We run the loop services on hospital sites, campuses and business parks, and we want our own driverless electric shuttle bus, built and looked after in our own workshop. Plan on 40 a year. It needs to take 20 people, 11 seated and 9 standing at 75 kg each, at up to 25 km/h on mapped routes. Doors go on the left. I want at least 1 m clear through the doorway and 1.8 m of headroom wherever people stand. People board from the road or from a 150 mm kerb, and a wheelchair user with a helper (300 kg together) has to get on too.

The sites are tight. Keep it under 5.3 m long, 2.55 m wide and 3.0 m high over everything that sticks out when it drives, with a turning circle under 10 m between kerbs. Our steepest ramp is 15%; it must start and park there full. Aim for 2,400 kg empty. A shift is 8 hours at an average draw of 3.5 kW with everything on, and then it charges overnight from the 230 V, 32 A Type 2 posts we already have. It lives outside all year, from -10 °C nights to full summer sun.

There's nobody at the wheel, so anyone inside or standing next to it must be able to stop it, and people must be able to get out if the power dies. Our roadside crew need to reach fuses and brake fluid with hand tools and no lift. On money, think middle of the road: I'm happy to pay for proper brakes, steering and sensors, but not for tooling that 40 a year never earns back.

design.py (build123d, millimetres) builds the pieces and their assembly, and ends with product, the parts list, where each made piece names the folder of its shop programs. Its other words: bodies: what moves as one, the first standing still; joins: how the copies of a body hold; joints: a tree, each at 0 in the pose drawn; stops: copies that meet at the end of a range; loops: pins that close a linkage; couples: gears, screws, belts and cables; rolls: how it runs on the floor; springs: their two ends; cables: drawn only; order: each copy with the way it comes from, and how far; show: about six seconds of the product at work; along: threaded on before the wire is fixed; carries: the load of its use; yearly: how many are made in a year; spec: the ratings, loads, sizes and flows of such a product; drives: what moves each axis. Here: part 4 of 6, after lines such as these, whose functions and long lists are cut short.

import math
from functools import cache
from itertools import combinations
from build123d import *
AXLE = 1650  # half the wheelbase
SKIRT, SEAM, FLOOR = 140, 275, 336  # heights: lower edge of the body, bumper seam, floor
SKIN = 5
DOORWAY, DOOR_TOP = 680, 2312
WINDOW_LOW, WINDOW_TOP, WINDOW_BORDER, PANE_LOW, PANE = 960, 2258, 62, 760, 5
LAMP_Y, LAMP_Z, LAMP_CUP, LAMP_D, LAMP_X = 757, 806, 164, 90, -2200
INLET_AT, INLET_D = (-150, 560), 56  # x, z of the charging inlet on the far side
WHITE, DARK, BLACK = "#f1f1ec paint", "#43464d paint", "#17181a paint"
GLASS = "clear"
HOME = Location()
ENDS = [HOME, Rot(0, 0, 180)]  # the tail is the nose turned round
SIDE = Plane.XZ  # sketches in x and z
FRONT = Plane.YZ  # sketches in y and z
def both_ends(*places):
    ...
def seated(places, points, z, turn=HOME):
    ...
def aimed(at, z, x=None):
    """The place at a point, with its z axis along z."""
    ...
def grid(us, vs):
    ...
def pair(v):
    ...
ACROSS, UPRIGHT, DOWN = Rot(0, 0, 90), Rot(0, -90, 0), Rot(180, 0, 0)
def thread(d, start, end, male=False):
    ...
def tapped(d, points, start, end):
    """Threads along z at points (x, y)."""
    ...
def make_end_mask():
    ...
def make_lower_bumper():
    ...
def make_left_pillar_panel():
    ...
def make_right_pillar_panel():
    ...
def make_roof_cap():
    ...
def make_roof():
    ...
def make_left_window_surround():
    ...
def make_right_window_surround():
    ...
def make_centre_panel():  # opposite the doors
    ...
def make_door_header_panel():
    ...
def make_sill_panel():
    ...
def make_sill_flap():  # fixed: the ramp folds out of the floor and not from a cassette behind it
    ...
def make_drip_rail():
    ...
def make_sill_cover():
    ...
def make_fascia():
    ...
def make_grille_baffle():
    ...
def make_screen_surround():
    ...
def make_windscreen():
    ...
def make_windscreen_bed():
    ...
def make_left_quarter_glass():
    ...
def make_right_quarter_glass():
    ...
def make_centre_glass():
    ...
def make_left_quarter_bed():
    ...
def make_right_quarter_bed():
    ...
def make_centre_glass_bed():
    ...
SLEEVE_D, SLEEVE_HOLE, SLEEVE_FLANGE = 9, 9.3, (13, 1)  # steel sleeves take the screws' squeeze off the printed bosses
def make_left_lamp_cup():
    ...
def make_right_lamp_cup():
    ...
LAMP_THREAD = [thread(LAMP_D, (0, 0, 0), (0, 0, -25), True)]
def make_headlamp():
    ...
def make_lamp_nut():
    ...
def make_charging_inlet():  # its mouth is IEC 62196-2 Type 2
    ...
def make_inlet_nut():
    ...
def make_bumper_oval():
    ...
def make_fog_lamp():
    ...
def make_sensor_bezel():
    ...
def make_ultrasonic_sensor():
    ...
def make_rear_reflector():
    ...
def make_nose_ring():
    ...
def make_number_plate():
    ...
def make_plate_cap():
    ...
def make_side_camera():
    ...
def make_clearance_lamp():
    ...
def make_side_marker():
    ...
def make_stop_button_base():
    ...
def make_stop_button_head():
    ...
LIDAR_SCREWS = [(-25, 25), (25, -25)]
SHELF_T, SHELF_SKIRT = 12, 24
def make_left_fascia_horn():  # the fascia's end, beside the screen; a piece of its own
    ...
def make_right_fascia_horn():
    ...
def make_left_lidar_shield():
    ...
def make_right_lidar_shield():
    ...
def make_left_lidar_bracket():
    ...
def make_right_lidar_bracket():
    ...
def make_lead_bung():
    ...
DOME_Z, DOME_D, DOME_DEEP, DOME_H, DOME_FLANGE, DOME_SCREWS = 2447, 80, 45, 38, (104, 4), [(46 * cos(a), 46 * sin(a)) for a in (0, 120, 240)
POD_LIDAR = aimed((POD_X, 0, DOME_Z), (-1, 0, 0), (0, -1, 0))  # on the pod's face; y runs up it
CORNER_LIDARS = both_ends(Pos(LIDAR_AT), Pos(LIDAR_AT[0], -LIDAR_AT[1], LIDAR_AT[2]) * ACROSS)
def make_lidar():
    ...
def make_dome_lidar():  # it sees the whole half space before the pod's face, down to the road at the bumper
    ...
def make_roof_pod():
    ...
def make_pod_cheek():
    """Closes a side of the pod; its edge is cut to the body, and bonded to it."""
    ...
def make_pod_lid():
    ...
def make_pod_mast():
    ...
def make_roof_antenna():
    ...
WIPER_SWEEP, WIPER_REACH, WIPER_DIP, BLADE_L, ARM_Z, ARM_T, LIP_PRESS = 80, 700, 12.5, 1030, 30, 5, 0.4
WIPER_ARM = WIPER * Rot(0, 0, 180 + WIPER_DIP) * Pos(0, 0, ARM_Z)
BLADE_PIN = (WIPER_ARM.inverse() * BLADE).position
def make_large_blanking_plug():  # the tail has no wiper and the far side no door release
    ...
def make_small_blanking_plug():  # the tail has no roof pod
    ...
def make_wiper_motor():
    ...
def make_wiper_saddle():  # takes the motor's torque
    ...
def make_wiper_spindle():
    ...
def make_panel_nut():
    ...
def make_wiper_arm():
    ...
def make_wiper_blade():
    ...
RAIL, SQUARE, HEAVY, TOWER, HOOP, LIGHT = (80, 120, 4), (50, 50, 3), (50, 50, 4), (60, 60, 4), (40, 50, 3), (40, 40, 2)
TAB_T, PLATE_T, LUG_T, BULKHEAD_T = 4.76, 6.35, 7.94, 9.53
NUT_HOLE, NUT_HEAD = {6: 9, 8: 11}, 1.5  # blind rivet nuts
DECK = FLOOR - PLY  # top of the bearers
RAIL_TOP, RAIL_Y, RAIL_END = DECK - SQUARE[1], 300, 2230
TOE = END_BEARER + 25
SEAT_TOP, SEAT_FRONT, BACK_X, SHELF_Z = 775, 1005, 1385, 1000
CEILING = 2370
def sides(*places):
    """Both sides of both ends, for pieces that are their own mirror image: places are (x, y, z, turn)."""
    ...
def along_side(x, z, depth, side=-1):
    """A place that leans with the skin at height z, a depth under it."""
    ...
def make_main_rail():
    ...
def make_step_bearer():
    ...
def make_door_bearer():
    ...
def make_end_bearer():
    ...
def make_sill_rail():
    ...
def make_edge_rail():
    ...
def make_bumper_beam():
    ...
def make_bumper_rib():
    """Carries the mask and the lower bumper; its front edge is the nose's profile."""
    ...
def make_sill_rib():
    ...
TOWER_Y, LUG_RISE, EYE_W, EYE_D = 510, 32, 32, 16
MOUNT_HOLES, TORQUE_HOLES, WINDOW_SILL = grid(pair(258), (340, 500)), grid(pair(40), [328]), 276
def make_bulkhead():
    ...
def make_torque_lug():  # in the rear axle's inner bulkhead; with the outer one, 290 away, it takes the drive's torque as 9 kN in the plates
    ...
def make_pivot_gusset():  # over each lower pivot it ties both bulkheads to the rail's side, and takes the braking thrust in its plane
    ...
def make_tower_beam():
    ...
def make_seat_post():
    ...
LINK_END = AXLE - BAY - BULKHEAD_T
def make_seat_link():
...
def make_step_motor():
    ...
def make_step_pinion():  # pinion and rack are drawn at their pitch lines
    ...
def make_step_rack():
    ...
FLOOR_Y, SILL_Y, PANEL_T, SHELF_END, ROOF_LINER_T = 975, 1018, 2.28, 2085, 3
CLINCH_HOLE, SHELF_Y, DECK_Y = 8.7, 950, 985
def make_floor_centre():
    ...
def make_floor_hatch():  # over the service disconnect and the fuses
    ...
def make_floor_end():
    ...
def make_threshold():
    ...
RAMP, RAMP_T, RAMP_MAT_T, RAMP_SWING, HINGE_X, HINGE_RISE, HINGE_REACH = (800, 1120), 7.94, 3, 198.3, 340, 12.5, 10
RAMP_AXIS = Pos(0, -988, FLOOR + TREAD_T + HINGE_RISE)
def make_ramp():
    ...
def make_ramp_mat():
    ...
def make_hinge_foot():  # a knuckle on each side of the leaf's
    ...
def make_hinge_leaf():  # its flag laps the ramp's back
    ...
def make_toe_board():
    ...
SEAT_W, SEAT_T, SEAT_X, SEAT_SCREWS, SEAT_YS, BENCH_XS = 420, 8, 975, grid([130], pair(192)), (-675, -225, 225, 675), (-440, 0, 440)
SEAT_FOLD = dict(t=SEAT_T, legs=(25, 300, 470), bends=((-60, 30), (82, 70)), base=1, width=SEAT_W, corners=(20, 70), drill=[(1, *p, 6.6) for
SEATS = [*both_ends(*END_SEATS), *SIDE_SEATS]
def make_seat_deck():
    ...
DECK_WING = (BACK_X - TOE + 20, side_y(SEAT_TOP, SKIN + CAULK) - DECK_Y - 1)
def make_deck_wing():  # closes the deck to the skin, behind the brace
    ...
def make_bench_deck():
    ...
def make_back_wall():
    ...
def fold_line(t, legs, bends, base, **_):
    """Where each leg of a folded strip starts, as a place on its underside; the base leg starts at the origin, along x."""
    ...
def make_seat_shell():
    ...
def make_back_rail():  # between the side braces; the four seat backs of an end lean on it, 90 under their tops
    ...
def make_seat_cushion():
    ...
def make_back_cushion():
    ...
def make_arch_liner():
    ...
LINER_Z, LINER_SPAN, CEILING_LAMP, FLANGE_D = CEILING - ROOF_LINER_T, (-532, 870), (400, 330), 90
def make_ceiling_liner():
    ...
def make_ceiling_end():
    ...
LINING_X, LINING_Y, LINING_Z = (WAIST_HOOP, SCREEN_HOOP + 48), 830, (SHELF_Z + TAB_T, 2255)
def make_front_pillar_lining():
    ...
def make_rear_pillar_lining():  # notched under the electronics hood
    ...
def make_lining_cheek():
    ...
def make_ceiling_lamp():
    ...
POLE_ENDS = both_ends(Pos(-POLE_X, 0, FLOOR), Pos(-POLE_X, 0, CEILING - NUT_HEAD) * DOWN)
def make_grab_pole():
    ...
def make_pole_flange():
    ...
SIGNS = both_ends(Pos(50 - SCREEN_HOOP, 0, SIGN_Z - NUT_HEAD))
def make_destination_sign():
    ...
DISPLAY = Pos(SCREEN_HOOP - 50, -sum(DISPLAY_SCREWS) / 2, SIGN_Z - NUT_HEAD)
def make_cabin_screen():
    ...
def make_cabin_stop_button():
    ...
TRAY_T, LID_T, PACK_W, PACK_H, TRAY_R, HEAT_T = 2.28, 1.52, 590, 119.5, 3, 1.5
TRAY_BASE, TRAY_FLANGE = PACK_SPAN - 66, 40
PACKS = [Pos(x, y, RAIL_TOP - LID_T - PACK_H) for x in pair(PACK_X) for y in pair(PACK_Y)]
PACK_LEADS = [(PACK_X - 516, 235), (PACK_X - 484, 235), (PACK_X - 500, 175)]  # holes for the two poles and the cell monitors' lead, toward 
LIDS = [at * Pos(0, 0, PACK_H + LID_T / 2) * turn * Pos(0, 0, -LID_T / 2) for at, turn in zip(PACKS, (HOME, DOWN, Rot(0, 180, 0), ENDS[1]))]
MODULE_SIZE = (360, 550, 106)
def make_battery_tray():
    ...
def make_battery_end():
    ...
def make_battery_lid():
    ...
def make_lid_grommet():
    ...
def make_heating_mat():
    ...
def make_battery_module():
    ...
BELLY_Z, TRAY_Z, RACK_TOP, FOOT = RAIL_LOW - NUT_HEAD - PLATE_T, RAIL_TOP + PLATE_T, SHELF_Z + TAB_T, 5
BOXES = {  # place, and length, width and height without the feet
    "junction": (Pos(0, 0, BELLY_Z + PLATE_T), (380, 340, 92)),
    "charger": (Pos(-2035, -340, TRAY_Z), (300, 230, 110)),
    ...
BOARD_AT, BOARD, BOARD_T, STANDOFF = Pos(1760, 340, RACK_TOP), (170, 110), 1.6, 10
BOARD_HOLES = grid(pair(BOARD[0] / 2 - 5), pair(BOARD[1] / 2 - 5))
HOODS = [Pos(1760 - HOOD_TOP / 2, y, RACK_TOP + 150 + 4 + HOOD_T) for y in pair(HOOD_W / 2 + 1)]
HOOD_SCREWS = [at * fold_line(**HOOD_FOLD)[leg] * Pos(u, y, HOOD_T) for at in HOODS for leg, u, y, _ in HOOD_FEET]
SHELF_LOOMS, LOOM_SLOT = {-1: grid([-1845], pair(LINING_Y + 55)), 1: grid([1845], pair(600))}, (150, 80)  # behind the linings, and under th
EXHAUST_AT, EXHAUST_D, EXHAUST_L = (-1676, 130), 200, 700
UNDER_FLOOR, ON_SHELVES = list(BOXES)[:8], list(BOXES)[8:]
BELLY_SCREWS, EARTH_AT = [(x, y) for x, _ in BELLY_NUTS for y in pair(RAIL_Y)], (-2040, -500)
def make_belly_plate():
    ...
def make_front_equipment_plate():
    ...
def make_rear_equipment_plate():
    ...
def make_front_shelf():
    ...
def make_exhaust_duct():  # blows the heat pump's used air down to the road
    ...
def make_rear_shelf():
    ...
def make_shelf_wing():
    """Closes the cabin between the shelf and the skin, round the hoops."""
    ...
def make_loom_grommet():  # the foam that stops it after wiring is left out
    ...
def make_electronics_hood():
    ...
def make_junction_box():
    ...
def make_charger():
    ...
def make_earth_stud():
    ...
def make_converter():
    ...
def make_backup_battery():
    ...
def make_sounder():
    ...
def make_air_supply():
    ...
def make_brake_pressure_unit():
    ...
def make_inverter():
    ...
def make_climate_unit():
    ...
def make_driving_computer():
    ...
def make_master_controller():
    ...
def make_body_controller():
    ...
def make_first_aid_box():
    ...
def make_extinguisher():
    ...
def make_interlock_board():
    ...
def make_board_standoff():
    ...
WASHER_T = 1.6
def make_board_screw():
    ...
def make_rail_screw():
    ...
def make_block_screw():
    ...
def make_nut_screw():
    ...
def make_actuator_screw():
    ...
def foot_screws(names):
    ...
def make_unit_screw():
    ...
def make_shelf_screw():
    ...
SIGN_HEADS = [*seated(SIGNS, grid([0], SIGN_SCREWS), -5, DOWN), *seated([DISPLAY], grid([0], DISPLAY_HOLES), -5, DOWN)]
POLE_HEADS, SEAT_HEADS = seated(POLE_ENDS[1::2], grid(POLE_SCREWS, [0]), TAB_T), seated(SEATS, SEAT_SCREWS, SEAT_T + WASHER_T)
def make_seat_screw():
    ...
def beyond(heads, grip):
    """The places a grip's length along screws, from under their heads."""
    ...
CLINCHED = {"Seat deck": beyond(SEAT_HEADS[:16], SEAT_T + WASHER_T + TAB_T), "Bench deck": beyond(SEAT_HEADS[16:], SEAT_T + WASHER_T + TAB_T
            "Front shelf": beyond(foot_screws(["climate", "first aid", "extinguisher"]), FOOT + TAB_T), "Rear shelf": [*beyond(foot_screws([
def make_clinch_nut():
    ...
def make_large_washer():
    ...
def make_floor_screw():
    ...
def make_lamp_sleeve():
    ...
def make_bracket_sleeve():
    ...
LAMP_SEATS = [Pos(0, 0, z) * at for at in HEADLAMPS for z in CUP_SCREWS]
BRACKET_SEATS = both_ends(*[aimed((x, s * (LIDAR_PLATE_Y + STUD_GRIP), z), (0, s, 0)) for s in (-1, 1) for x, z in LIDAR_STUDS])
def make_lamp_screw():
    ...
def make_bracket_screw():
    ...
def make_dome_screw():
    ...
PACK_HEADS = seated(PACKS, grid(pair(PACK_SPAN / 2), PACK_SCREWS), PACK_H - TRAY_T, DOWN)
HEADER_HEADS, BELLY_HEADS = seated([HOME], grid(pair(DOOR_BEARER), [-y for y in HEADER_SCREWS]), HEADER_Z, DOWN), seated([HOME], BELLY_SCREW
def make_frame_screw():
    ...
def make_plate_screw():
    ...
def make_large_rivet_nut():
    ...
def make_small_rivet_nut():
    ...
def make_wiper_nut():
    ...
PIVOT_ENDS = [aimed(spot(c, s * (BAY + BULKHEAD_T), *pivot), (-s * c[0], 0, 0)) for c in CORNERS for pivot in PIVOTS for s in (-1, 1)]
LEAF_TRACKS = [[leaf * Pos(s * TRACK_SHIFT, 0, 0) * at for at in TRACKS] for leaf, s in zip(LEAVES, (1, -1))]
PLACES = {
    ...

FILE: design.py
    "Wishbone bush": [at * Rot(0, s * 90, 0) * Pos(0, 0, ARM_TUBE_L / 2) for at in ARMS for s in (-1, 1)],
    "Pivot pin": [at * ALONG * Pos(0, 0, -PIN_L / 2) for at in ARMS],
    "Pivot shim": [at * Pos(0, 0, -BULKHEAD_T - SHIM_T) for at in PIVOT_ENDS],
    "Pivot washer": PIVOT_ENDS,
    "Pivot bolt, thread lock": [at * Pos(0, 0, CAP_T) for at in PIVOT_ENDS],
    "Ball joint housing": BALL_JOINTS,
    "Ball joint stud": BALL_JOINTS,
    "Ball joint nut": [at * Pos(0, 0, NUT_SEAT) for at in BALL_JOINTS],
    "Left knuckle": KNUCKLES[::3],
    "Right knuckle": KNUCKLES[1:3],
    "Hub bearing": KNUCKLES,
    "Hub flange": WHEELS,
    "Brake disc": WHEELS,
    "Brake caliper": KNUCKLES,
    "Knuckle bolt, thread lock": [at * Pos(*p, KNUCKLE_IN) * DOWN for at in KNUCKLES for p in HUB_BOLTS + CALIPER_BOLTS],
    "Wheel": WHEELS,
    "Tyre": WHEELS,
    "Centre cap": WHEELS,
    "Wheel bolt": [at * Pos(*p, BOLT_SEAT) for at in WHEELS for p in WHEEL_BOLTS],
    "Damper lug": [Pos(eye + Vector(x, 0, 0)) * turn * Location(FRONT) * Pos(0, -LUG_RISE, 0) for c in CORNERS for eye, turn in zip(damper_ends(c), (HOME, DOWN)) for x in (EYE_W / 2, -EYE_W / 2 - LUG_T)],
    "Damper body": [damper_at(c) for c in CORNERS],
    "Damper rod": [damper_at(c) for c in CORNERS],
    "Road spring": [damper_at(c) * Pos(0, 0, SPRING_SEATS[0]) for c in CORNERS],
    "Damper bolt": DAMPER_BOLTS,
    "Damper lock nut": [at * Pos(0, 0, -EYE_W - 2 * LUG_T) * DOWN for at in DAMPER_BOLTS],
    "Steering housing": RACKS,
    "Steering rack": RACKS,
    "Tie rod socket, thread lock": [aimed(tie_ends(c)[0], (0, c[1], 0)) for c in CORNERS],
    "Tie rod": [aimed(tie_ends(c)[0], (0, 0, 1), tie_ends(c)[1] - tie_ends(c)[0]) for c in CORNERS],
    "Tie rod stud": [Pos(tie_ends(c)[1]) for c in CORNERS],
    "Tie rod nut": [Pos(tie_ends(c)[1]) * DOWN * Pos(0, 0, TIE_RISE + TIE_FACE) for c in CORNERS],
    "Drive unit": [DRIVE],
    "Drive output": OUTPUTS,
    "Inner joint": OUTPUTS,
    "Plunge ring": OUTPUTS,
    "Joint cage": [at * Pos(0, 0, z) for at in OUTPUTS for z in (SHAFT_L, 0)],
    "Half shaft": OUTPUTS,
    "Joint boot": [at * turn for at in OUTPUTS for turn in (HOME, Pos(0, 0, SHAFT_L) * DOWN)],
    "Outer joint": WHEELS[2:],
    "Hub nut": [at * Pos(0, 0, 150) for at in WHEELS[2:]],
    "Mount bolt": MOUNT_BOLTS,
    "Torque bolt, thread lock": [aimed((LINK_END, y, z), (-1, 0, 0)) for y, z in TORQUE_HOLES],
    "Lock nut": [at * Pos(0, 0, -FOOT_T - BULKHEAD_T) * DOWN for at in MOUNT_BOLTS],
    "Leaf stile": on_leaves(*[Pos(x, 0, 0) * ENDS[1] for x in pair(STILE_X)]),
    "Leaf rail": on_leaves(*[along_side(0, z, LEAF_DEPTH + 0.05) for z in (LEAF_LOW + 20, LEAF_MID, LEAF_TOP - 20)]),
    "Leaf seal": [leaf * Pos(s * (LEAF_W - SEAL_W) / 2, 0, 0) for leaf, s in zip(LEAVES, (1, -1))],
    "Jamb seal": [leaf * Pos(s * (LEAF_W / 2 - SEAL_W), 0, 0) * ENDS[1] * turn for leaf, s, turn in zip(LEAVES, (-1, 1), (HOME, END_FOR_END))],
    "Sill seal": on_leaves(along_side(0, LEAF_LOW + 20, LEAF_DEPTH) * Pos(0, 0, -STILE[1] / 2 - 0.05)),
    "Head seal": [along_side(0, LINTEL_Z, STRINGER_DEPTH) * Pos(0, 0, -LIGHT[1] / 2 - 0.05)],
    "Leaf surround": LEAVES,
    "Leaf glass": LEAVES,
    "Leaf glass bed": LEAVES,
    "Leaf kick panel": LEAVES,
    "Leaf pull": [on_leaf(x, 645, ON_FRAME - SKIN) for x in pair(706)],
    "Leaf lock": [on_leaf(-1055, 655, ON_FRAME - SKIN)],
    "Door button": [on_leaf(-700, 1484, LEAF_PANE - PANE)],
    "Door header": [Pos(0, 0, HEADER_Z)],
    "Door cover": COVERS,
    "Door carriage": [Pos(0, 0, CARRIAGE_Z)],
    "Plug rail": PLUG_RAILS,
    "Plug block": PLUG_BLOCKS,
    "Slide rail": [SLIDE_RAIL],
    "Slide block": SLIDE_BLOCKS,
    "Plug actuator": [RAM],
    "Plug ram": [RAM],
    "Door release": [RELEASE],
    "Outside release": [OUTSIDE_RELEASE],
    "Door lock": LOCKS,
    "Door bolt": LOCKS,
    "Lock bracket": [along_side(x, LOCK_Z, LOCK_DEPTH) * Location(FRONT) for x in (-DOORWAY, DOORWAY - PLATE_T)],
    "Lock keeper": [leaf * along_side(s * (STILE_X + 10) - KEEPER_T / 2, LOCK_Z, LOCK_DEPTH) * Location(FRONT) for leaf, s in zip(LEAVES, (-1, 1))],
    "Door motor": [SPINDLE],
    "Door screw bearing": [SPINDLE * ENDS[1]],
    "Door screw": [SPINDLE],
    "Door nut": [SPINDLE * Pos(x, 0, 0) for x in pair(HANGER_X)],
    "Leaf hanger": [Pos(-HANGER_X, 0, HANGER_Z + HANGER_T) * Rot(0, 180, 0), Pos(HANGER_X, 0, HANGER_Z)],
    "Hanger bar": [Pos(x, HANGER_ROOT, HANGER_Z - HANGER_BAR[1] / 2) * Rot(0, 0, -90) for x in pair(HANGER_X)],
    "Leaf track": [at for tracks in LEAF_TRACKS for at in tracks],
    "Track stop": [at * Pos(s * (TRACK_L - PLATE_T) / 2 - PLATE_T / 2, 0, 0) * Location(FRONT) for tracks, s in zip(LEAF_TRACKS, (1, -1)) for at in tracks],
    "Guide post": [at * Pos(0, 0, POST_FEET[0] + 3.1) for at in POSTS],
    "Guide arm": [at * Pos(0, 0, -PIN_H) * turn for at, turn in zip(GUIDES, [Pos(0, 0, -GUIDE_T)] * 2 + [DOWN] * 2)],
    "Guide roller": [at * Pos(GUIDE_L, 0, 0) for at in GUIDES],
    "Post bearing": POST_SEATS,
    "Post bracket": [at * (Pos(0, 0, z + LUG_T) * Rot(0, 180, 0) if s < 0 else Pos(0, 0, z)) for at, s in zip(POSTS, (-1, 1)) for z in (POST_FEET[0] - LUG_T, POST_FEET[1])],
    "Step cheek": [Pos(x, 0, 0) * Location(FRONT) for x in (CHEEK_X, -CHEEK_X - TAB_T)],
    "Step shelf": [Pos(0, 0, STEP_SHELF_Z)],
    "Step track": [aimed((s * (CHEEK_X - STEP_TRACK_T), STEP_TRACK_Y, SHOE_Z), (-s, 0, 0), (0, -s, 0)) for s in (-1, 1)],
    "Step side": [Pos(x, (sum(STEP_Y) + STEP_BAR[0]) / 2, STEP_Z) * ACROSS for x in pair(STEP_HALF - STEP_BAR[0] / 2)],
    "Step nose": [Pos(0, STEP_Y[0] + STEP_BAR[0] / 2, STEP_Z)],
    "Step rung": [Pos(0, y, STEP_Z) for y in (-1160, -1020, STEP_Y[1] - 20)],
    "Step shoe": [aimed((s * STEP_HALF, SHOE_Y, SHOE_Z), (s, 0, 0), (0, 1, 0)) for s in (-1, 1)],
    "Step tread": [Pos(0, 0, STEP_TOP)],
    "Step mat": [Pos(0, 0, STEP_TOP + TREAD_T)],
    "Step motor": [HOME],
    "Step pinion": [Pos(0, PINION_Y, PINION_Z)],
    "Step rack": [Pos(0, 0, STEP_TOP + TREAD_T)],
    "Floor centre": [Pos(0, 0, DECK)],
    "Floor end": both_ends(Pos(0, 0, DECK)),
    "Floor hatch": [Pos(0, 0, DECK)],
    "Threshold": [Pos(0, 0, FLOOR)],
    "Ramp": [RAMP_AXIS * Pos(0, 0, -HINGE_RISE)],
    "Ramp mat": [RAMP_AXIS * Pos(0, 0, -HINGE_RISE - RAMP_MAT_T)],
    "Hinge foot": [RAMP_AXIS * turn * Pos(HINGE_X, 0, 0) for turn in ENDS[::-1]],
    "Hinge leaf": [RAMP_AXIS * Pos(x, 0, 0) for x in pair(HINGE_X)],
    "Toe board": both_ends(Pos(-TOE, 0, 0) * Location(FRONT)),
    "Seat deck": both_ends(Pos(0, 0, SEAT_TOP)),
    "Deck wing": sides((BACK_X - DECK_WING[0] / 2, DECK_Y + 1 + DECK_WING[1] / 2, SEAT_TOP, HOME)),
    "Bench deck": [Pos(0, 0, SEAT_TOP)],
    "Back wall": both_ends(Pos(-BACK_X - PANEL_T, 0, 0) * Location(FRONT)),
    "Seat shell": SEATS,
    "Seat cushion": [at * Pos(2, 0, SEAT_T) for at in SEATS],
    "Back cushion": [at * fold_line(**SEAT_FOLD)[2] * Pos(0, 0, SEAT_T) for at in SEATS],
    "Arch liner": sides((AXLE, sum(LINER_Y) / 2, LINER_CENTRE, Rot(0, -75, 0) * Pos(-40, 0, LINER_R))),
    "Ceiling liner": [Pos(0, 0, LINER_Z)],
    "Ceiling end": [Pos(0, 0, CEILING) * Rot(0, 180, 0), Pos(0, 0, LINER_Z)],
    "Front pillar lining": [ENDS[1] * Pos(0, y, 0) * Location(SIDE) for y in (LINING_Y + ROOF_LINER_T, -LINING_Y)],
    "Rear pillar lining": [Pos(0, y, 0) * Location(SIDE) for y in (-LINING_Y, LINING_Y + ROOF_LINER_T)],
    "Lining cheek": both_ends(*[Pos(s * x - ROOF_LINER_T / 2, 0, 0) * Location(FRONT) for s in (-1, 1) for x in (LINING_X[0] + ROOF_LINER_T / 2, LINING_X[1] - ROOF_LINER_T / 2)]),
    "Ceiling lamp": [Pos(x, CEILING_LAMP[1], LINER_Z) for x in pair(CEILING_LAMP[0])],
    "Grab pole": both_ends(Pos(-POLE_X, 0, FLOOR + TAB_T)),
    "Pole flange": POLE_ENDS,
    "Destination sign": SIGNS,
    "Cabin screen": [DISPLAY],
    "Cabin stop button": CABIN_STOPS,
    "Battery tray": [at * Pos(-TRAY_BASE / 2, 0, 0) for at in PACKS],
    "Battery end": [at * Pos(0, y + TRAY_T / 2, 0) * Location(SIDE) for at in PACKS for y in pair(PACK_W / 2 - 6)],
    "Battery lid": LIDS,
    "Lid grommet": seated(LIDS, PACK_LEADS, 0),
    "Heating mat": [at * Pos(x, 0, TRAY_T) for at in PACKS for x in pair(MODULE_SIZE[0] / 2 + 4)],
    "Battery module": [at * Pos(x, 0, TRAY_T + HEAT_T) for at in PACKS for x in pair(MODULE_SIZE[0] / 2 + 4)],
    "Belly plate": [Pos(0, 0, BELLY_Z)],
    "Front equipment plate": [Pos(0, 0, RAIL_TOP)],
    "Rear equipment plate": [Pos(0, 0, RAIL_TOP)],
    "Front shelf": [Pos(0, 0, SHELF_Z)],
    "Rear shelf": [Pos(0, 0, SHELF_Z)],
    "Shelf wing": both_ends(Pos(0, 0, SHELF_Z), Pos(0, 0, SHELF_Z + TAB_T) * DOWN),
    "Loom grommet": [Pos(*at, SHELF_Z) for slots in SHELF_LOOMS.values() for at in slots],
    "Electronics hood": HOODS,
    "Exhaust duct": [Pos(*EXHAUST_AT, SHELF_Z)],
    "Junction box": [BOXES["junction"][0]],
    "Charger": [BOXES["charger"][0]],
    "Earth stud": [Pos(*EARTH_AT, TRAY_Z)],
    "Converter": [BOXES["converter"][0]],
    "Backup battery": [BOXES["backup"][0]],
    "Sounder": [BOXES["sounder"][0]],
    "Air supply": [BOXES["air"][0]],
    "Brake pressure unit": [BOXES["brakes"][0]],
    "Inverter": [BOXES["inverter"][0]],
    "Climate unit": [BOXES["climate"][0]],
    "Driving computer": [BOXES["computer"][0]],
    "Master controller": [BOXES["master"][0]],
    "Body controller": [BOXES["body"][0]],
    "First aid box": [BOXES["first aid"][0]],
    "Extinguisher": [BOXES["extinguisher"][0]],

    "Interlock board": [BOARD_AT * Pos(0, 0, STANDOFF)],
    "Board standoff": [BOARD_AT * Pos(*p, 0) for p in BOARD_HOLES],
    "Board screw": seated([BOARD_AT], BOARD_HOLES, STANDOFF + BOARD_T),
    "Plug rail screw, thread lock": seated(PLUG_RAILS, PLUG_RAIL_HOLES, 9),
    "Rail screw, thread lock": [*seated([SLIDE_RAIL], SLIDE_RAIL_SCREWS, 9), *seated([SPINDLE], SUPPORT_HOLES, 10, DOWN)],
    "Carriage screw, thread lock": [*seated(PLUG_BLOCKS, BLOCK_HOLES, RAIL_H + CARRIAGE_T), *seated([HOME], RAM_SCREWS, CARRIAGE_Z, DOWN)],
    "Hanger screw, thread lock": seated(SLIDE_BLOCKS, BLOCK_HOLES, RAIL_H + HANGER_T),
    "Door nut screw, thread lock": seated([Pos(x, SPINDLE_Y) for x in pair(HANGER_X)], NUT_HOLES, HANGER_Z, DOWN),
    "Actuator screw, thread lock": seated([RAM], RAM_HOLES, -5, DOWN),
    "Step rack screw, thread lock": seated([HOME], STEP_RACK_HOLES, STEP_TOP, DOWN),
    "Unit screw, thread lock": foot_screws(UNDER_FLOOR),
    "Hood screw, thread lock": HOOD_SCREWS,
    "Cover screw, thread lock": seated([HOME], COVER_HOLES, HEADER_Z - COVER_T, DOWN),
    "Post screw, thread lock": seated(POST_SEATS, BEARING_HOLES, 6),
    "Step motor screw, thread lock": seated([HOME], STEP_MOTOR_HOLES, STEP_SHELF_Z - 6, DOWN),
    "Shelf screw, thread lock": foot_screws(ON_SHELVES),
    "Seat screw, lock patch": SEAT_HEADS,
    "Sign screw, thread lock": SIGN_HEADS,
    "Pole screw, thread lock": POLE_HEADS,
    "Lidar screw, thread lock": seated(CORNER_LIDARS, LIDAR_SCREWS, -SHELF_T - WASHER_T, DOWN),
    "Hatch screw, lock patch": seated([Pos(0, 0, DECK)], HATCH_SCREWS, HATCH_SEAT + WASHER_T),
    "Bracket sleeve": BRACKET_SEATS,
    "Bracket screw, thread lock": seated(BRACKET_SEATS, [(0, 0)], SLEEVE_FLANGE[1]),
    "Dome screw": seated([POD_LIDAR], DOME_SCREWS, DOME_FLANGE[1]),
    "Lamp sleeve": LAMP_SEATS,
    "Lamp screw, lock patch": seated(LAMP_SEATS, [(0, 0)], SLEEVE_FLANGE[1]),
    "Clinch nut": [at * DOWN for nuts in CLINCHED.values() for at in nuts],
    "Seat washer": seated(SEATS, SEAT_SCREWS, SEAT_T),
    "Lidar washer": seated(CORNER_LIDARS, LIDAR_SCREWS, -SHELF_T, DOWN),
    "Hatch washer": seated([Pos(0, 0, DECK)], HATCH_SCREWS, HATCH_SEAT),
    "Floor screw, thread lock": seated(POLE_ENDS[::2], grid(POLE_SCREWS, [0]), TAB_T),
    "Pack screw, thread lock": PACK_HEADS,
    "Step screw": [aimed((s * (CHEEK_X + TAB_T), STEP_TRACK_Y + u, SHOE_Z + v), (s, 0, 0)) for s in (-1, 1) for u, v in STEP_SCREWS],
    "Header screw, thread lock": HEADER_HEADS,
    "Belly screw, thread lock": BELLY_HEADS,
    "Large rivet nut": [*beyond(PACK_HEADS, TRAY_T + LID_T), *beyond(HEADER_HEADS + BELLY_HEADS, PLATE_T + NUT_HEAD)],
    "Small rivet nut": [*beyond(SIGN_HEADS, 5 + NUT_HEAD), *beyond(POLE_HEADS, TAB_T + NUT_HEAD)],
    "Wiper nut": seated([WIPER_ARM], [(0, 0), (BLADE_PIN.X, BLADE_PIN.Y)], ARM_T),
}

if __name__ == "__main__":
    assembly = Compound(children=[
        *[at * make_end_mask() for at in PLACES["End mask"]],  # End mask
        *[at * make_lower_bumper() for at in PLACES["Lower bumper"]],  # Lower bumper
        *[at * make_left_pillar_panel() for at in PLACES["Left pillar panel"]],  # Left pillar panel
        *[at * make_right_pillar_panel() for at in PLACES["Right pillar panel"]],  # Right pillar panel
        *[at * make_roof_cap() for at in PLACES["Roof cap"]],  # Roof cap
        *[at * make_roof() for at in PLACES["Roof"]],  # Roof
        *[at * make_left_window_surround() for at in PLACES["Left window surround"]],  # Left window surround
        *[at * make_right_window_surround() for at in PLACES["Right window surround"]],  # Right window surround
        *[at * make_centre_panel() for at in PLACES["Centre panel"]],  # Centre panel
        *[at * make_door_header_panel() for at in PLACES["Door header panel"]],  # Door header panel
        *[at * make_sill_panel() for at in PLACES["Sill panel"]],  # Sill panel
        *[at * make_sill_flap() for at in PLACES["Sill flap"]],  # Sill flap
        *[at * make_drip_rail() for at in PLACES["Drip rail"]],  # Drip rail
        *[at * make_sill_cover() for at in PLACES["Sill cover"]],  # Sill cover
        *[at * make_fascia() for at in PLACES["Fascia"]],  # Fascia
        *[at * make_grille_baffle() for at in PLACES["Grille baffle"]],  # Grille baffle
        *[at * make_screen_surround() for at in PLACES["Screen surround"]],  # Screen surround
        *[at * make_windscreen() for at in PLACES["Windscreen"]],  # Windscreen
        *[at * make_left_quarter_glass() for at in PLACES["Left quarter glass"]],  # Left quarter glass
        *[at * make_right_quarter_glass() for at in PLACES["Right quarter glass"]],  # Right quarter glass
        *[at * make_centre_glass() for at in PLACES["Centre glass"]],  # Centre glass
        *[at * make_windscreen_bed() for at in PLACES["Windscreen bed"]],  # Windscreen bed
        *[at * make_left_quarter_bed() for at in PLACES["Left quarter bed"]],  # Left quarter bed
        *[at * make_right_quarter_bed() for at in PLACES["Right quarter bed"]],  # Right quarter bed
        *[at * make_centre_glass_bed() for at in PLACES["Centre glass bed"]],  # Centre glass bed
        *[at * make_left_lamp_cup() for at in PLACES["Left lamp cup"]],  # Left lamp cup
        *[at * make_right_lamp_cup() for at in PLACES["Right lamp cup"]],  # Right lamp cup
        *[at * make_headlamp() for at in PLACES["Headlamp"]],  # Headlamp
        *[at * make_headlamp() for at in PLACES["Tail lamp"]],  # Tail lamp
        *[at * make_lamp_nut() for at in PLACES["Lamp nut"]],  # Lamp nut
        *[at * make_charging_inlet() for at in PLACES["Charging inlet"]],  # Charging inlet
        *[at * make_inlet_nut() for at in PLACES["Inlet nut"]],  # Inlet nut
        *[at * make_bumper_oval() for at in PLACES["Bumper oval"]],  # Bumper oval
        *[at * make_fog_lamp() for at in PLACES["Fog lamp"]],  # Fog lamp
        *[at * make_fog_lamp() for at in PLACES["Reversing lamp"]],  # Reversing lamp
        *[at * make_rear_reflector() for at in PLACES["Rear reflector"]],  # Rear reflector
        *[at * make_sensor_bezel() for at in PLACES["Sensor bezel"]],  # Sensor bezel
        *[at * make_ultrasonic_sensor() for at in PLACES["Ultrasonic sensor"]],  # Ultrasonic sensor
        *[at * make_nose_ring() for at in PLACES["Nose ring"]],  # Nose ring
        *[at * make_number_plate() for at in PLACES["Number plate"]],  # Number plate
        *[at * make_plate_cap() for at in PLACES["Plate cap"]],  # Plate cap
        *[at * make_side_camera() for at in PLACES["Side camera"]],  # Side camera
        *[at * make_clearance_lamp() for at in PLACES["Clearance lamp"]],  # Clearance lamp
        *[at * make_side_marker() for at in PLACES["Side marker"]],  # Side marker
        *[at * make_stop_button_base() for at in PLACES["Stop button base"]],  # Stop button base
        *[at * make_stop_button_head() for at in PLACES["Stop button head"]],  # Stop button head
        *[at * make_left_fascia_horn() for at in PLACES["Left fascia horn"]],  # Left fascia horn
        *[at * make_right_fascia_horn() for at in PLACES["Right fascia horn"]],  # Right fascia horn
        *[at * make_left_lidar_shield() for at in PLACES["Left lidar shield"]],  # Left lidar shield
        *[at * make_right_lidar_shield() for at in PLACES["Right lidar shield"]],  # Right lidar shield
        *[at * make_left_lidar_bracket() for at in PLACES["Left lidar bracket"]],  # Left lidar bracket
        *[at * make_right_lidar_bracket() for at in PLACES["Right lidar bracket"]],  # Right lidar bracket
        *[at * make_lead_bung() for at in PLACES["Lead bung"]],  # Lead bung
        *[at * make_lidar() for at in PLACES["Lidar"]],  # Lidar
        *[at * make_dome_lidar() for at in PLACES["Dome lidar"]],  # Dome lidar
        *[at * make_roof_pod() for at in PLACES["Roof pod"]],  # Roof pod
        *[at * make_pod_cheek() for at in PLACES["Pod cheek"]],  # Pod cheek
        *[at * make_pod_lid() for at in PLACES["Pod lid"]],  # Pod lid
        *[at * make_pod_mast() for at in PLACES["Pod mast"]],  # Pod mast
        *[at * make_roof_antenna() for at in PLACES["Roof antenna"]],  # Roof antenna
        *[at * make_large_blanking_plug() for at in PLACES["Large blanking plug"]],  # Large blanking plug
        *[at * make_small_blanking_plug() for at in PLACES["Small blanking plug"]],  # Small blanking plug
        *[at * make_wiper_motor() for at in PLACES["Wiper motor"]],  # Wiper motor
        *[at * make_wiper_saddle() for at in PLACES["Wiper saddle"]],  # Wiper saddle
        *[at * make_wiper_spindle() for at in PLACES["Wiper spindle"]],  # Wiper spindle
        *[at * make_panel_nut() for at in PLACES["Panel nut"]],  # Panel nut
        *[at * make_wiper_arm() for at in PLACES["Wiper arm"]],  # Wiper arm
        *[at * make_wiper_blade() for at in PLACES["Wiper blade"]],  # Wiper blade
        *[at * make_main_rail() for at in PLACES["Main rail"]],  # Main rail
        *[at * make_step_bearer() for at in PLACES["Step bearer"]],  # Step bearer
        *[at * make_door_bearer() for at in PLACES["Door bearer"]],  # Door bearer
        *[at * make_end_bearer() for at in PLACES["End bearer"]],  # End bearer
        *[at * make_sill_rail() for at in PLACES["Sill rail"]],  # Sill rail
        *[at * make_edge_rail() for at in PLACES["Edge rail"]],  # Edge rail
        *[at * make_bumper_beam() for at in PLACES["Bumper beam"]],  # Bumper beam
        *[at * make_bumper_rib() for at in PLACES["Bumper rib"]],  # Bumper rib
        *[at * make_sill_rib() for at in PLACES["Sill rib"]],  # Sill rib
        *[at * make_bulkhead() for at in PLACES["Bulkhead"]],  # Bulkhead
        *[at * make_torque_lug() for at in PLACES["Torque lug"]],  # Torque lug
        *[at * make_pivot_gusset() for at in PLACES["Pivot gusset"]],  # Pivot gusset
        *[at * make_tower_beam() for at in PLACES["Tower beam"]],  # Tower beam
        *[at * make_seat_post() for at in PLACES["Seat post"]],  # Seat post
        *[at * make_seat_link() for at in PLACES["Seat link"]],  # Seat link
        *[at * make_seat_rail() for at in PLACES["Seat rail"]],  # Seat rail
        *[at * make_seat_wing() for at in PLACES["Seat wing"]],  # Seat wing
        *[at * make_seat_tie() for at in PLACES["Seat tie"]],  # Seat tie
        *[at * make_shelf_beam() for at in PLACES["Shelf beam"]],  # Shelf beam
        *[at * make_screen_beam() for at in PLACES["Screen beam"]],  # Screen beam
        *[at * make_shelf_rail() for at in PLACES["Shelf rail"]],  # Shelf rail
        *[at * make_door_hoop() for at in PLACES["Door hoop"]],  # Door hoop
        *[at * make_waist_hoop() for at in PLACES["Waist hoop"]],  # Waist hoop
        *[at * make_screen_hoop() for at in PLACES["Screen hoop"]],  # Screen hoop
        *[at * make_centre_stringer() for at in PLACES["Centre stringer"]],  # Centre stringer
        *[at * make_quarter_stringer() for at in PLACES["Quarter stringer"]],  # Quarter stringer
        *[at * make_pillar_stringer() for at in PLACES["Pillar stringer"]],  # Pillar stringer
        *[at * make_side_brace() for at in PLACES["Side brace"]],  # Side brace
        *[at * make_back_rail() for at in PLACES["Back rail"]],  # Back rail
        *[at * make_screen_rail() for at in PLACES["Screen rail"]],  # Screen rail
        *[at * make_screen_stay() for at in PLACES["Screen stay"]],  # Screen stay
        *[at * make_lamp_bracket() for at in PLACES["Lamp bracket"]],  # Lamp bracket
        *[at * make_lidar_plate() for at in PLACES["Lidar plate"]],  # Lidar plate
        *[at * make_pole_plate() for at in PLACES["Pole plate"]],  # Pole plate
        *[at * make_hatch_frame() for at in PLACES["Hatch frame"]],  # Hatch frame
        *[at * make_door_beam() for at in PLACES["Door beam"]],  # Door beam
        *[at * make_ceiling_beam() for at in PLACES["Ceiling beam"]],  # Ceiling beam
        *[at * make_ceiling_spine() for at in PLACES["Ceiling spine"]],  # Ceiling spine
        *[at * make_ceiling_batten() for at in PLACES["Ceiling batten"]],  # Ceiling batten
        *[at * make_end_batten() for at in PLACES["End batten"]],  # End batten
        *[at * make_sign_rail() for at in PLACES["Sign rail"]],  # Sign rail
        *[at * make_wheel_house_wall() for at in PLACES["Wheel house wall"]],  # Wheel house wall
        *[at * make_bench_bracket() for at in PLACES["Bench bracket"]],  # Bench bracket
        *[at * make_bench_rail() for at in PLACES["Bench rail"]],  # Bench rail
        *[at * make_handrail_bracket() for at in PLACES["Handrail bracket"]],  # Handrail bracket
        *[at * make_handrail() for at in PLACES["Handrail"]],  # Handrail
        *[at * make_door_hoop_bed() for at in PLACES["Door hoop bed"]],  # Door hoop bed
        *[at * make_waist_hoop_bed() for at in PLACES["Waist hoop bed"]],  # Waist hoop bed
        *[at * make_screen_hoop_bed() for at in PLACES["Screen hoop bed"]],  # Screen hoop bed
        *[at * make_centre_stringer_bed() for at in PLACES["Centre stringer bed"]],  # Centre stringer bed
        *[at * make_quarter_stringer_bed() for at in PLACES["Quarter stringer bed"]],  # Quarter stringer bed
        *[at * make_edge_rail_bed() for at in PLACES["Edge rail bed"]],  # Edge rail bed
        *[at * make_left_brace_bed() for at in PLACES["Left brace bed"]],  # Left brace bed
        *[at * make_right_brace_bed() for at in PLACES["Right brace bed"]],  # Right brace bed
        *[at * make_lower_screen_bed() for at in PLACES["Lower screen bed"]],  # Lower screen bed
        *[at * make_upper_screen_bed() for at in PLACES["Upper screen bed"]],  # Upper screen bed
        *[at * make_sill_rib_bed() for at in PLACES["Sill rib bed"]],  # Sill rib bed
        *[at * make_bumper_rib_bed() for at in PLACES["Bumper rib bed"]],  # Bumper rib bed
        *[at * make_wishbone() for at in PLACES["Wishbone"]],  # Wishbone
        *[at * make_wishbone_tube() for at in PLACES["Wishbone tube"]],  # Wishbone tube
        *[at * make_wishbone_bush() for at in PLACES["Wishbone bush"]],  # Wishbone bush
        *[at * make_pivot_pin() for at in PLACES["Pivot pin"]],  # Pivot pin
        *[at * make_pivot_shim() for at in PLACES["Pivot shim"]],  # Pivot shim
        *[at * make_pivot_washer() for at in PLACES["Pivot washer"]],  # Pivot washer
        *[at * make_pivot_bolt() for at in PLACES["Pivot bolt, thread lock"]],  # Pivot bolt, thread lock
        *[at * make_ball_joint_housing() for at in PLACES["Ball joint housing"]],  # Ball joint housing
        *[at * make_ball_joint_stud() for at in PLACES["Ball joint stud"]],  # Ball joint stud
        *[at * make_ball_joint_nut() for at in PLACES["Ball joint nut"]],  # Ball joint nut
        *[at * make_left_knuckle() for at in PLACES["Left knuckle"]],  # Left knuckle
        *[at * make_right_knuckle() for at in PLACES["Right knuckle"]],  # Right knuckle
        *[at * make_hub_bearing() for at in PLACES["Hub bearing"]],  # Hub bearing
        *[at * make_hub_flange() for at in PLACES["Hub flange"]],  # Hub flange
        *[at * make_brake_disc() for at in PLACES["Brake disc"]],  # Brake disc
        *[at * make_brake_caliper() for at in PLACES["Brake caliper"]],  # Brake caliper
        *[at * make_knuckle_bolt() for at in PLACES["Knuckle bolt, thread lock"]],  # Knuckle bolt, thread lock
        *[at * make_wheel() for at in PLACES["Wheel"]],  # Wheel
        *[at * make_tyre() for at in PLACES["Tyre"]],  # Tyre
        *[at * make_centre_cap() for at in PLACES["Centre cap"]],  # Centre cap
        *[at * make_wheel_bolt() for at in PLACES["Wheel bolt"]],  # Wheel bolt
        *[at * make_damper_lug() for at in PLACES["Damper lug"]],  # Damper lug
        *[at * make_damper_body() for at in PLACES["Damper body"]],  # Damper body
        *[at * make_damper_rod() for at in PLACES["Damper rod"]],  # Damper rod
        *[at * make_road_spring() for at in PLACES["Road spring"]],  # Road spring
        *[at * make_damper_bolt() for at in PLACES["Damper bolt"]],  # Damper bolt
        *[at * make_damper_lock_nut() for at in PLACES["Damper lock nut"]],  # Damper lock nut
        *[at * make_steering_housing() for at in PLACES["Steering housing"]],  # Steering housing
        *[at * make_steering_rack() for at in PLACES["Steering rack"]],  # Steering rack
        *[at * make_tie_rod_socket() for at in PLACES["Tie rod socket, thread lock"]],  # Tie rod socket, thread lock
        *[at * make_tie_rod() for at in PLACES["Tie rod"]],  # Tie rod
        *[at * make_tie_rod_stud() for at in PLACES["Tie rod stud"]],  # Tie rod stud
        *[at * make_tie_rod_nut() for at in PLACES["Tie rod nut"]],  # Tie rod nut
        *[at * make_drive_unit() for at in PLACES["Drive unit"]],  # Drive unit
        *[at * make_drive_output() for at in PLACES["Drive output"]],  # Drive output
        *[at * make_inner_joint() for at in PLACES["Inner joint"]],  # Inner joint
        *[at * make_plunge_ring() for at in PLACES["Plunge ring"]],  # Plunge ring
        *[at * make_joint_cage() for at in PLACES["Joint cage"]],  # Joint cage
        *[at * make_half_shaft() for at in PLACES["Half shaft"]],  # Half shaft
        *[at * make_joint_boot() for at in PLACES["Joint boot"]],  # Joint boot
        *[at * make_outer_joint() for at in PLACES["Outer joint"]],  # Outer joint
        *[at * make_hub_nut() for at in PLACES["Hub nut"]],  # Hub nut
        *[at * make_mount_bolt() for at in PLACES["Mount bolt"]],  # Mount bolt
        *[at * make_pivot_bolt() for at in PLACES["Torque bolt, thread lock"]],  # Torque bolt, thread lock
        *[at * make_lock_nut() for at in PLACES["Lock nut"]],  # Lock nut
        *[at * make_leaf_stile() for at in PLACES["Leaf stile"]],  # Leaf stile
        *[at * make_leaf_rail() for at in PLACES["Leaf rail"]],  # Leaf rail
        *[at * make_leaf_seal() for at in PLACES["Leaf seal"]],  # Leaf seal
        *[at * make_jamb_seal() for at in PLACES["Jamb seal"]],  # Jamb seal
        *[at * make_sill_seal() for at in PLACES["Sill seal"]],  # Sill seal
        *[at * make_head_seal() for at in PLACES["Head seal"]],  # Head seal
        *[at * make_leaf_surround() for at in PLACES["Leaf surround"]],  # Leaf surround
        *[at * make_leaf_glass() for at in PLACES["Leaf glass"]],  # Leaf glass
        *[at * make_leaf_glass_bed() for at in PLACES["Leaf glass bed"]],  # Leaf glass bed
        *[at * make_leaf_kick_panel() for at in PLACES["Leaf kick panel"]],  # Leaf kick panel
        *[at * make_leaf_pull() for at in PLACES["Leaf pull"]],  # Leaf pull
        *[at * make_leaf_lock() for at in PLACES["Leaf lock"]],  # Leaf lock
        *[at * make_door_button() for at in PLACES["Door button"]],  # Door button
        *[at * make_door_header() for at in PLACES["Door header"]],  # Door header
        *[at * make_door_cover() for at in PLACES["Door cover"]],  # Door cover
        *[at * make_door_carriage() for at in PLACES["Door carriage"]],  # Door carriage
        *[at * make_plug_rail() for at in PLACES["Plug rail"]],  # Plug rail
        *[at * make_plug_block() for at in PLACES["Plug block"]],  # Plug block
        *[at * make_slide_rail() for at in PLACES["Slide rail"]],  # Slide rail
        *[at * make_slide_block() for at in PLACES["Slide block"]],  # Slide block
        *[at * make_plug_actuator() for at in PLACES["Plug actuator"]],  # Plug actuator
        *[at * make_plug_ram() for at in PLACES["Plug ram"]],  # Plug ram
        *[at * make_door_release() for at in PLACES["Door release"]],  # Door release
        *[at * make_outside_release() for at in PLACES["Outside release"]],  # Outside release
        *[at * make_door_lock() for at in PLACES["Door lock"]],  # Door lock
        *[at * make_door_bolt() for at in PLACES["Door bolt"]],  # Door bolt
        *[at * make_lock_bracket() for at in PLACES["Lock bracket"]],  # Lock bracket
        *[at * make_lock_keeper() for at in PLACES["Lock keeper"]],  # Lock keeper
        *[at * make_door_motor() for at in PLACES["Door motor"]],  # Door motor
        *[at * make_door_screw_bearing() for at in PLACES["Door screw bearing"]],  # Door screw bearing
        *[at * make_door_screw() for at in PLACES["Door screw"]],  # Door screw
        *[at * make_door_nut() for at in PLACES["Door nut"]],  # Door nut
        *[at * make_leaf_hanger() for at in PLACES["Leaf hanger"]],  # Leaf hanger
        *[at * make_hanger_bar() for at in PLACES["Hanger bar"]],  # Hanger bar
        *[at * make_leaf_track() for at in PLACES["Leaf track"]],  # Leaf track
        *[at * make_track_stop() for at in PLACES["Track stop"]],  # Track stop
        *[at * make_guide_post() for at in PLACES["Guide post"]],  # Guide post
        *[at * make_guide_arm() for at in PLACES["Guide arm"]],  # Guide arm
        *[at * make_guide_roller() for at in PLACES["Guide roller"]],  # Guide roller
        *[at * make_post_bearing() for at in PLACES["Post bearing"]],  # Post bearing
        *[at * make_post_bracket() for at in PLACES["Post bracket"]],  # Post bracket
        *[at * make_step_cheek() for at in PLACES["Step cheek"]],  # Step cheek
        *[at * make_step_shelf() for at in PLACES["Step shelf"]],  # Step shelf
        *[at * make_step_track() for at in PLACES["Step track"]],  # Step track
        *[at * make_step_side() for at in PLACES["Step side"]],  # Step side
        *[at * make_step_nose() for at in PLACES["Step nose"]],  # Step nose
        *[at * make_step_rung() for at in PLACES["Step rung"]],  # Step rung
        *[at * make_step_shoe() for at in PLACES["Step shoe"]],  # Step shoe
        *[at * make_step_tread() for at in PLACES["Step tread"]],  # Step tread
        *[at * make_step_mat() for at in PLACES["Step mat"]],  # Step mat
        *[at * make_step_motor() for at in PLACES["Step motor"]],  # Step motor
        *[at * make_step_pinion() for at in PLACES["Step pinion"]],  # Step pinion
        *[at * make_step_rack() for at in PLACES["Step rack"]],  # Step rack
        *[at * make_floor_centre() for at in PLACES["Floor centre"]],  # Floor centre
        *[at * make_floor_end() for at in PLACES["Floor end"]],  # Floor end
        *[at * make_floor_hatch() for at in PLACES["Floor hatch"]],  # Floor hatch
        *[at * make_threshold() for at in PLACES["Threshold"]],  # Threshold
        *[at * make_ramp() for at in PLACES["Ramp"]],  # Ramp
        *[at * make_ramp_mat() for at in PLACES["Ramp mat"]],  # Ramp mat
        *[at * make_hinge_foot() for at in PLACES["Hinge foot"]],  # Hinge foot
        *[at * make_hinge_leaf() for at in PLACES["Hinge leaf"]],  # Hinge leaf
        *[at * make_toe_board() for at in PLACES["Toe board"]],  # Toe board
        *[at * make_seat_deck() for at in PLACES["Seat deck"]],  # Seat deck
        *[at * make_deck_wing() for at in PLACES["Deck wing"]],  # Deck wing
        *[at * make_bench_deck() for at in PLACES["Bench deck"]],  # Bench deck
        *[at * make_back_wall() for at in PLACES["Back wall"]],  # Back wall
        *[at * make_seat_shell() for at in PLACES["Seat shell"]],  # Seat shell
        *[at * make_seat_cushion() for at in PLACES["Seat cushion"]],  # Seat cushion
        *[at * make_back_cushion() for at in PLACES["Back cushion"]],  # Back cushion
        *[at * make_arch_liner() for at in PLACES["Arch liner"]],  # Arch liner
        *[at * make_ceiling_liner() for at in PLACES["Ceiling liner"]],  # Ceiling liner
        *[at * make_ceiling_end() for at in PLACES["Ceiling end"]],  # Ceiling end
        *[at * make_front_pillar_lining() for at in PLACES["Front pillar lining"]],  # Front pillar lining
        *[at * make_rear_pillar_lining() for at in PLACES["Rear pillar lining"]],  # Rear pillar lining
        *[at * make_lining_cheek() for at in PLACES["Lining cheek"]],  # Lining cheek
        *[at * make_ceiling_lamp() for at in PLACES["Ceiling lamp"]],  # Ceiling lamp
        *[at * make_grab_pole() for at in PLACES["Grab pole"]],  # Grab pole
        *[at * make_pole_flange() for at in PLACES["Pole flange"]],  # Pole flange
        *[at * make_destination_sign() for at in PLACES["Destination sign"]],  # Destination sign
        *[at * make_cabin_screen() for at in PLACES["Cabin screen"]],  # Cabin screen
        *[at * make_cabin_stop_button() for at in PLACES["Cabin stop button"]],  # Cabin stop button
        *[at * make_battery_tray() for at in PLACES["Battery tray"]],  # Battery tray
        *[at * make_battery_end() for at in PLACES["Battery end"]],  # Battery end
        *[at * make_battery_lid() for at in PLACES["Battery lid"]],  # Battery lid
        *[at * make_lid_grommet() for at in PLACES["Lid grommet"]],  # Lid grommet
        *[at * make_heating_mat() for at in PLACES["Heating mat"]],  # Heating mat
        *[at * make_battery_module() for at in PLACES["Battery module"]],  # Battery module
        *[at * make_belly_plate() for at in PLACES["Belly plate"]],  # Belly plate
        *[at * make_front_equipment_plate() for at in PLACES["Front equipment plate"]],  # Front equipment plate
        *[at * make_rear_equipment_plate() for at in PLACES["Rear equipment plate"]],  # Rear equipment plate
        *[at * make_front_shelf() for at in PLACES["Front shelf"]],  # Front shelf
        *[at * make_rear_shelf() for at in PLACES["Rear shelf"]],  # Rear shelf
        *[at * make_shelf_wing() for at in PLACES["Shelf wing"]],  # Shelf wing
        *[at * make_loom_grommet() for at in PLACES["Loom grommet"]],  # Loom grommet
        *[at * make_electronics_hood() for at in PLACES["Electronics hood"]],  # Electronics hood
        *[at * make_exhaust_duct() for at in PLACES["Exhaust duct"]],  # Exhaust duct
        *[at * make_junction_box() for at in PLACES["Junction box"]],  # Junction box
        *[at * make_charger() for at in PLACES["Charger"]],  # Charger
        *[at * make_earth_stud() for at in PLACES["Earth stud"]],  # Earth stud
        *[at * make_converter() for at in PLACES["Converter"]],  # Converter
        *[at * make_backup_battery() for at in PLACES["Backup battery"]],  # Backup battery
        *[at * make_sounder() for at in PLACES["Sounder"]],  # Sounder
        *[at * make_air_supply() for at in PLACES["Air supply"]],  # Air supply
        *[at * make_brake_pressure_unit() for at in PLACES["Brake pressure unit"]],  # Brake pressure unit
        *[at * make_inverter() for at in PLACES["Inverter"]],  # Inverter
        *[at * make_climate_unit() for at in PLACES["Climate unit"]],  # Climate unit
        *[at * make_driving_computer() for at in PLACES["Driving computer"]],  # Driving computer
        *[at * make_master_controller() for at in PLACES["Master controller"]],  # Master controller
        *[at * make_body_controller() for at in PLACES["Body controller"]],  # Body controller
        *[at * make_first_aid_box() for at in PLACES["First aid box"]],  # First aid box
        *[at * make_extinguisher() for at in PLACES["Extinguisher"]],  # Extinguisher
        *[at * make_interlock_board() for at in PLACES["Interlock board"]],  # Interlock board
        *[at * make_board_standoff() for at in PLACES["Board standoff"]],  # Board standoff
        *[at * make_board_screw() for at in PLACES["Board screw"]],  # Board screw
        *[at * make_rail_screw() for at in PLACES["Plug rail screw, thread lock"]],  # Plug rail screw, thread lock
        *[at * make_rail_screw() for at in PLACES["Rail screw, thread lock"]],  # Rail screw, thread lock
        *[at * make_block_screw() for at in PLACES["Carriage screw, thread lock"]],  # Carriage screw, thread lock
        *[at * make_block_screw() for at in PLACES["Hanger screw, thread lock"]],  # Hanger screw, thread lock
        *[at * make_nut_screw() for at in PLACES["Door nut screw, thread lock"]],  # Door nut screw, thread lock
        *[at * make_actuator_screw() for at in PLACES["Actuator screw, thread lock"]],  # Actuator screw, thread lock
        *[at * make_actuator_screw() for at in PLACES["Step rack screw, thread lock"]],  # Step rack screw, thread lock
        *[at * make_unit_screw() for at in PLACES["Unit screw, thread lock"]],  # Unit screw, thread lock
        *[at * make_unit_screw() for at in PLACES["Hood screw, thread lock"]],  # Hood screw, thread lock
        *[at * make_unit_screw() for at in PLACES["Cover screw, thread lock"]],  # Cover screw, thread lock
        *[at * make_unit_screw() for at in PLACES["Post screw, thread lock"]],  # Post screw, thread lock
        *[at * make_unit_screw() for at in PLACES["Step motor screw, thread lock"]],  # Step motor screw, thread lock
        *[at * make_shelf_screw() for at in PLACES["Shelf screw, thread lock"]],  # Shelf screw, thread lock
        *[at * make_seat_screw() for at in PLACES["Seat screw, lock patch"]],  # Seat screw, lock patch
        *[at * make_seat_screw() for at in PLACES["Sign screw, thread lock"]],  # Sign screw, thread lock
        *[at * make_seat_screw() for at in PLACES["Pole screw, thread lock"]],  # Pole screw, thread lock
        *[at * make_seat_screw() for at in PLACES["Lidar screw, thread lock"]],  # Lidar screw, thread lock
        *[at * make_seat_screw() for at in PLACES["Hatch screw, lock patch"]],  # Hatch screw, lock patch
        *[at * make_bracket_sleeve() for at in PLACES["Bracket sleeve"]],  # Bracket sleeve
        *[at * make_bracket_screw() for at in PLACES["Bracket screw, thread lock"]],  # Bracket screw, thread lock
        *[at * make_dome_screw() for at in PLACES["Dome screw"]],  # Dome screw
        *[at * make_lamp_sleeve() for at in PLACES["Lamp sleeve"]],  # Lamp sleeve
        *[at * make_lamp_screw() for at in PLACES["Lamp screw, lock patch"]],  # Lamp screw, lock patch
        *[at * make_clinch_nut() for at in PLACES["Clinch nut"]],  # Clinch nut
        *[at * make_large_washer() for at in PLACES["Seat washer"]],  # Seat washer
        *[at * make_large_washer() for at in PLACES["Lidar washer"]],  # Lidar washer
        *[at * make_large_washer() for at in PLACES["Hatch washer"]],  # Hatch washer

        *[at * make_floor_screw() for at in PLACES["Floor screw, thread lock"]],  # Floor screw, thread lock
        *[at * make_frame_screw() for at in PLACES["Pack screw, thread lock"]],  # Pack screw, thread lock
        *[at * make_frame_screw() for at in PLACES["Step screw"]],  # Step screw
        *[at * make_plate_screw() for at in PLACES["Header screw, thread lock"]],  # Header screw, thread lock
        *[at * make_plate_screw() for at in PLACES["Belly screw, thread lock"]],  # Belly screw, thread lock
        *[at * make_large_rivet_nut() for at in PLACES["Large rivet nut"]],  # Large rivet nut
        *[at * make_small_rivet_nut() for at in PLACES["Small rivet nut"]],  # Small rivet nut
        *[at * make_wiper_nut() for at in PLACES["Wiper nut"]],  # Wiper nut
    ])


def made(folder, material, finish, **more):
    return {"folder": folder, "material": material, "finish": finish, **more}


def bought(name, material=None, finish=None, grams=None, **more):
    return {"bought": name, **({"material": material, "finish": finish, "grams": grams} if material else {}), **more}


def poured(where, grams):
    return bought(f"polyurethane body adhesive, bed of the {where}", "polyurethane rubber", "black rubber", grams)


PIECES = {
    "End mask": made("end_mask", "ASA", WHITE),
    "Lower bumper": made("lower_bumper", "ASA", WHITE),
    "Left pillar panel": made("left_pillar_panel", "ASA", WHITE),
    "Right pillar panel": made("right_pillar_panel", "ASA", WHITE),
    "Roof cap": made("roof_cap", "ASA", WHITE),
    "Roof": made("roof", "ASA", WHITE),
    "Left window surround": made("left_window_surround", "ASA", DARK),
    "Right window surround": made("right_window_surround", "ASA", DARK),
    "Centre panel": made("centre_panel", "ASA", DARK),
    "Door header panel": made("door_header_panel", "ASA", DARK),
    "Sill panel": made("sill_panel", "ASA", "#2b2e34 paint"),
    "Sill flap": made("sill_flap", "ASA", "#33363d paint"),
    "Drip rail": bought("EPDM drip rail profile 16 x 20", "rubber EPDM", "#34363b rubber", 150),
    "Sill cover": made("sill_cover", "ASA", WHITE),
    "Fascia": made("fascia", "ASA", "#4c5058 paint"),
    "Grille baffle": made("grille_baffle", "ASA", "#f1f1ec plastic"),
    "Screen surround": made("screen_surround", "ASA", BLACK),
    "Windscreen": bought("laminated glass 6 mm, domed, 1920 x 1440", "glass", GLASS, 39000),
    "Left quarter glass": bought("toughened glass 5 mm, curved, left quarter, drilled", "glass", GLASS, 16500),
    "Right quarter glass": bought("toughened glass 5 mm, curved, right quarter", "glass", GLASS, 16500),
    "Centre glass": bought("toughened glass 5 mm, curved, 1360 x 1650", "glass", GLASS, 28000),
    "Windscreen bed": poured("windscreen", 650),
    "Left quarter bed": poured("left quarter glass", 470),
    "Right quarter bed": poured("right quarter glass", 470),
    "Centre glass bed": poured("centre glass", 590),
    "Left lamp cup": made("left_lamp_cup", "PA12", "#17181a plastic"),
    "Right lamp cup": made("right_lamp_cup", "PA12", "#17181a plastic"),
    "Headlamp": bought("LED headlamp module 90 mm with amber indicator ring and aiming screws, 12 V 30 W", "PC", "#2a2d33 plastic", 600, threads=LAMP_THREAD),
    "Tail lamp": bought("LED tail, stop and indicator lamp module 90 mm, 12 V 8 W", "PC", "#7d1418 plastic", 450, threads=LAMP_THREAD),
    "Lamp nut": bought("ring nut M90 x 2, serrated", "PA6", "#17181a plastic", 20, threads=tapped(LAMP_D, [(0, 0)], 0, 8)),
    "Charging inlet": bought("Type 2 vehicle inlet 230 V 32 A, with sprung cap, gasket and plug lock", "PA6", "#17181a plastic", 320, threads=[thread(INLET_D, (0, 0, 0), (0, 0, -25), True)]),
    "Inlet nut": bought("ring nut M56 x 2, serrated", "PA6", "#17181a plastic", 14, threads=tapped(INLET_D, [(0, 0)], 0, 8)),
    "Bumper oval": made("bumper_oval", "PA12", "#17181a plastic"),
    "Fog lamp": bought("LED daytime lamp 80 mm, 12 V 6 W", "PC", "#dfe3ee plastic", 250),
    "Reversing lamp": bought("LED reversing lamp 80 mm, 12 V 6 W", "PC", "#dfe3ee plastic", 250),
    "Rear reflector": bought("red reflector 60 mm, class IA", "acrylic", "#b01820 plastic", 15),
    "Sensor bezel": made("sensor_bezel", "PA12", "#8b8f94 plastic"),
    "Ultrasonic sensor": bought("ultrasonic ranging strip 79 x 25, 0.15 to 4 m, 12 V, CAN", "PA6", "#3a3d43 plastic", 30),
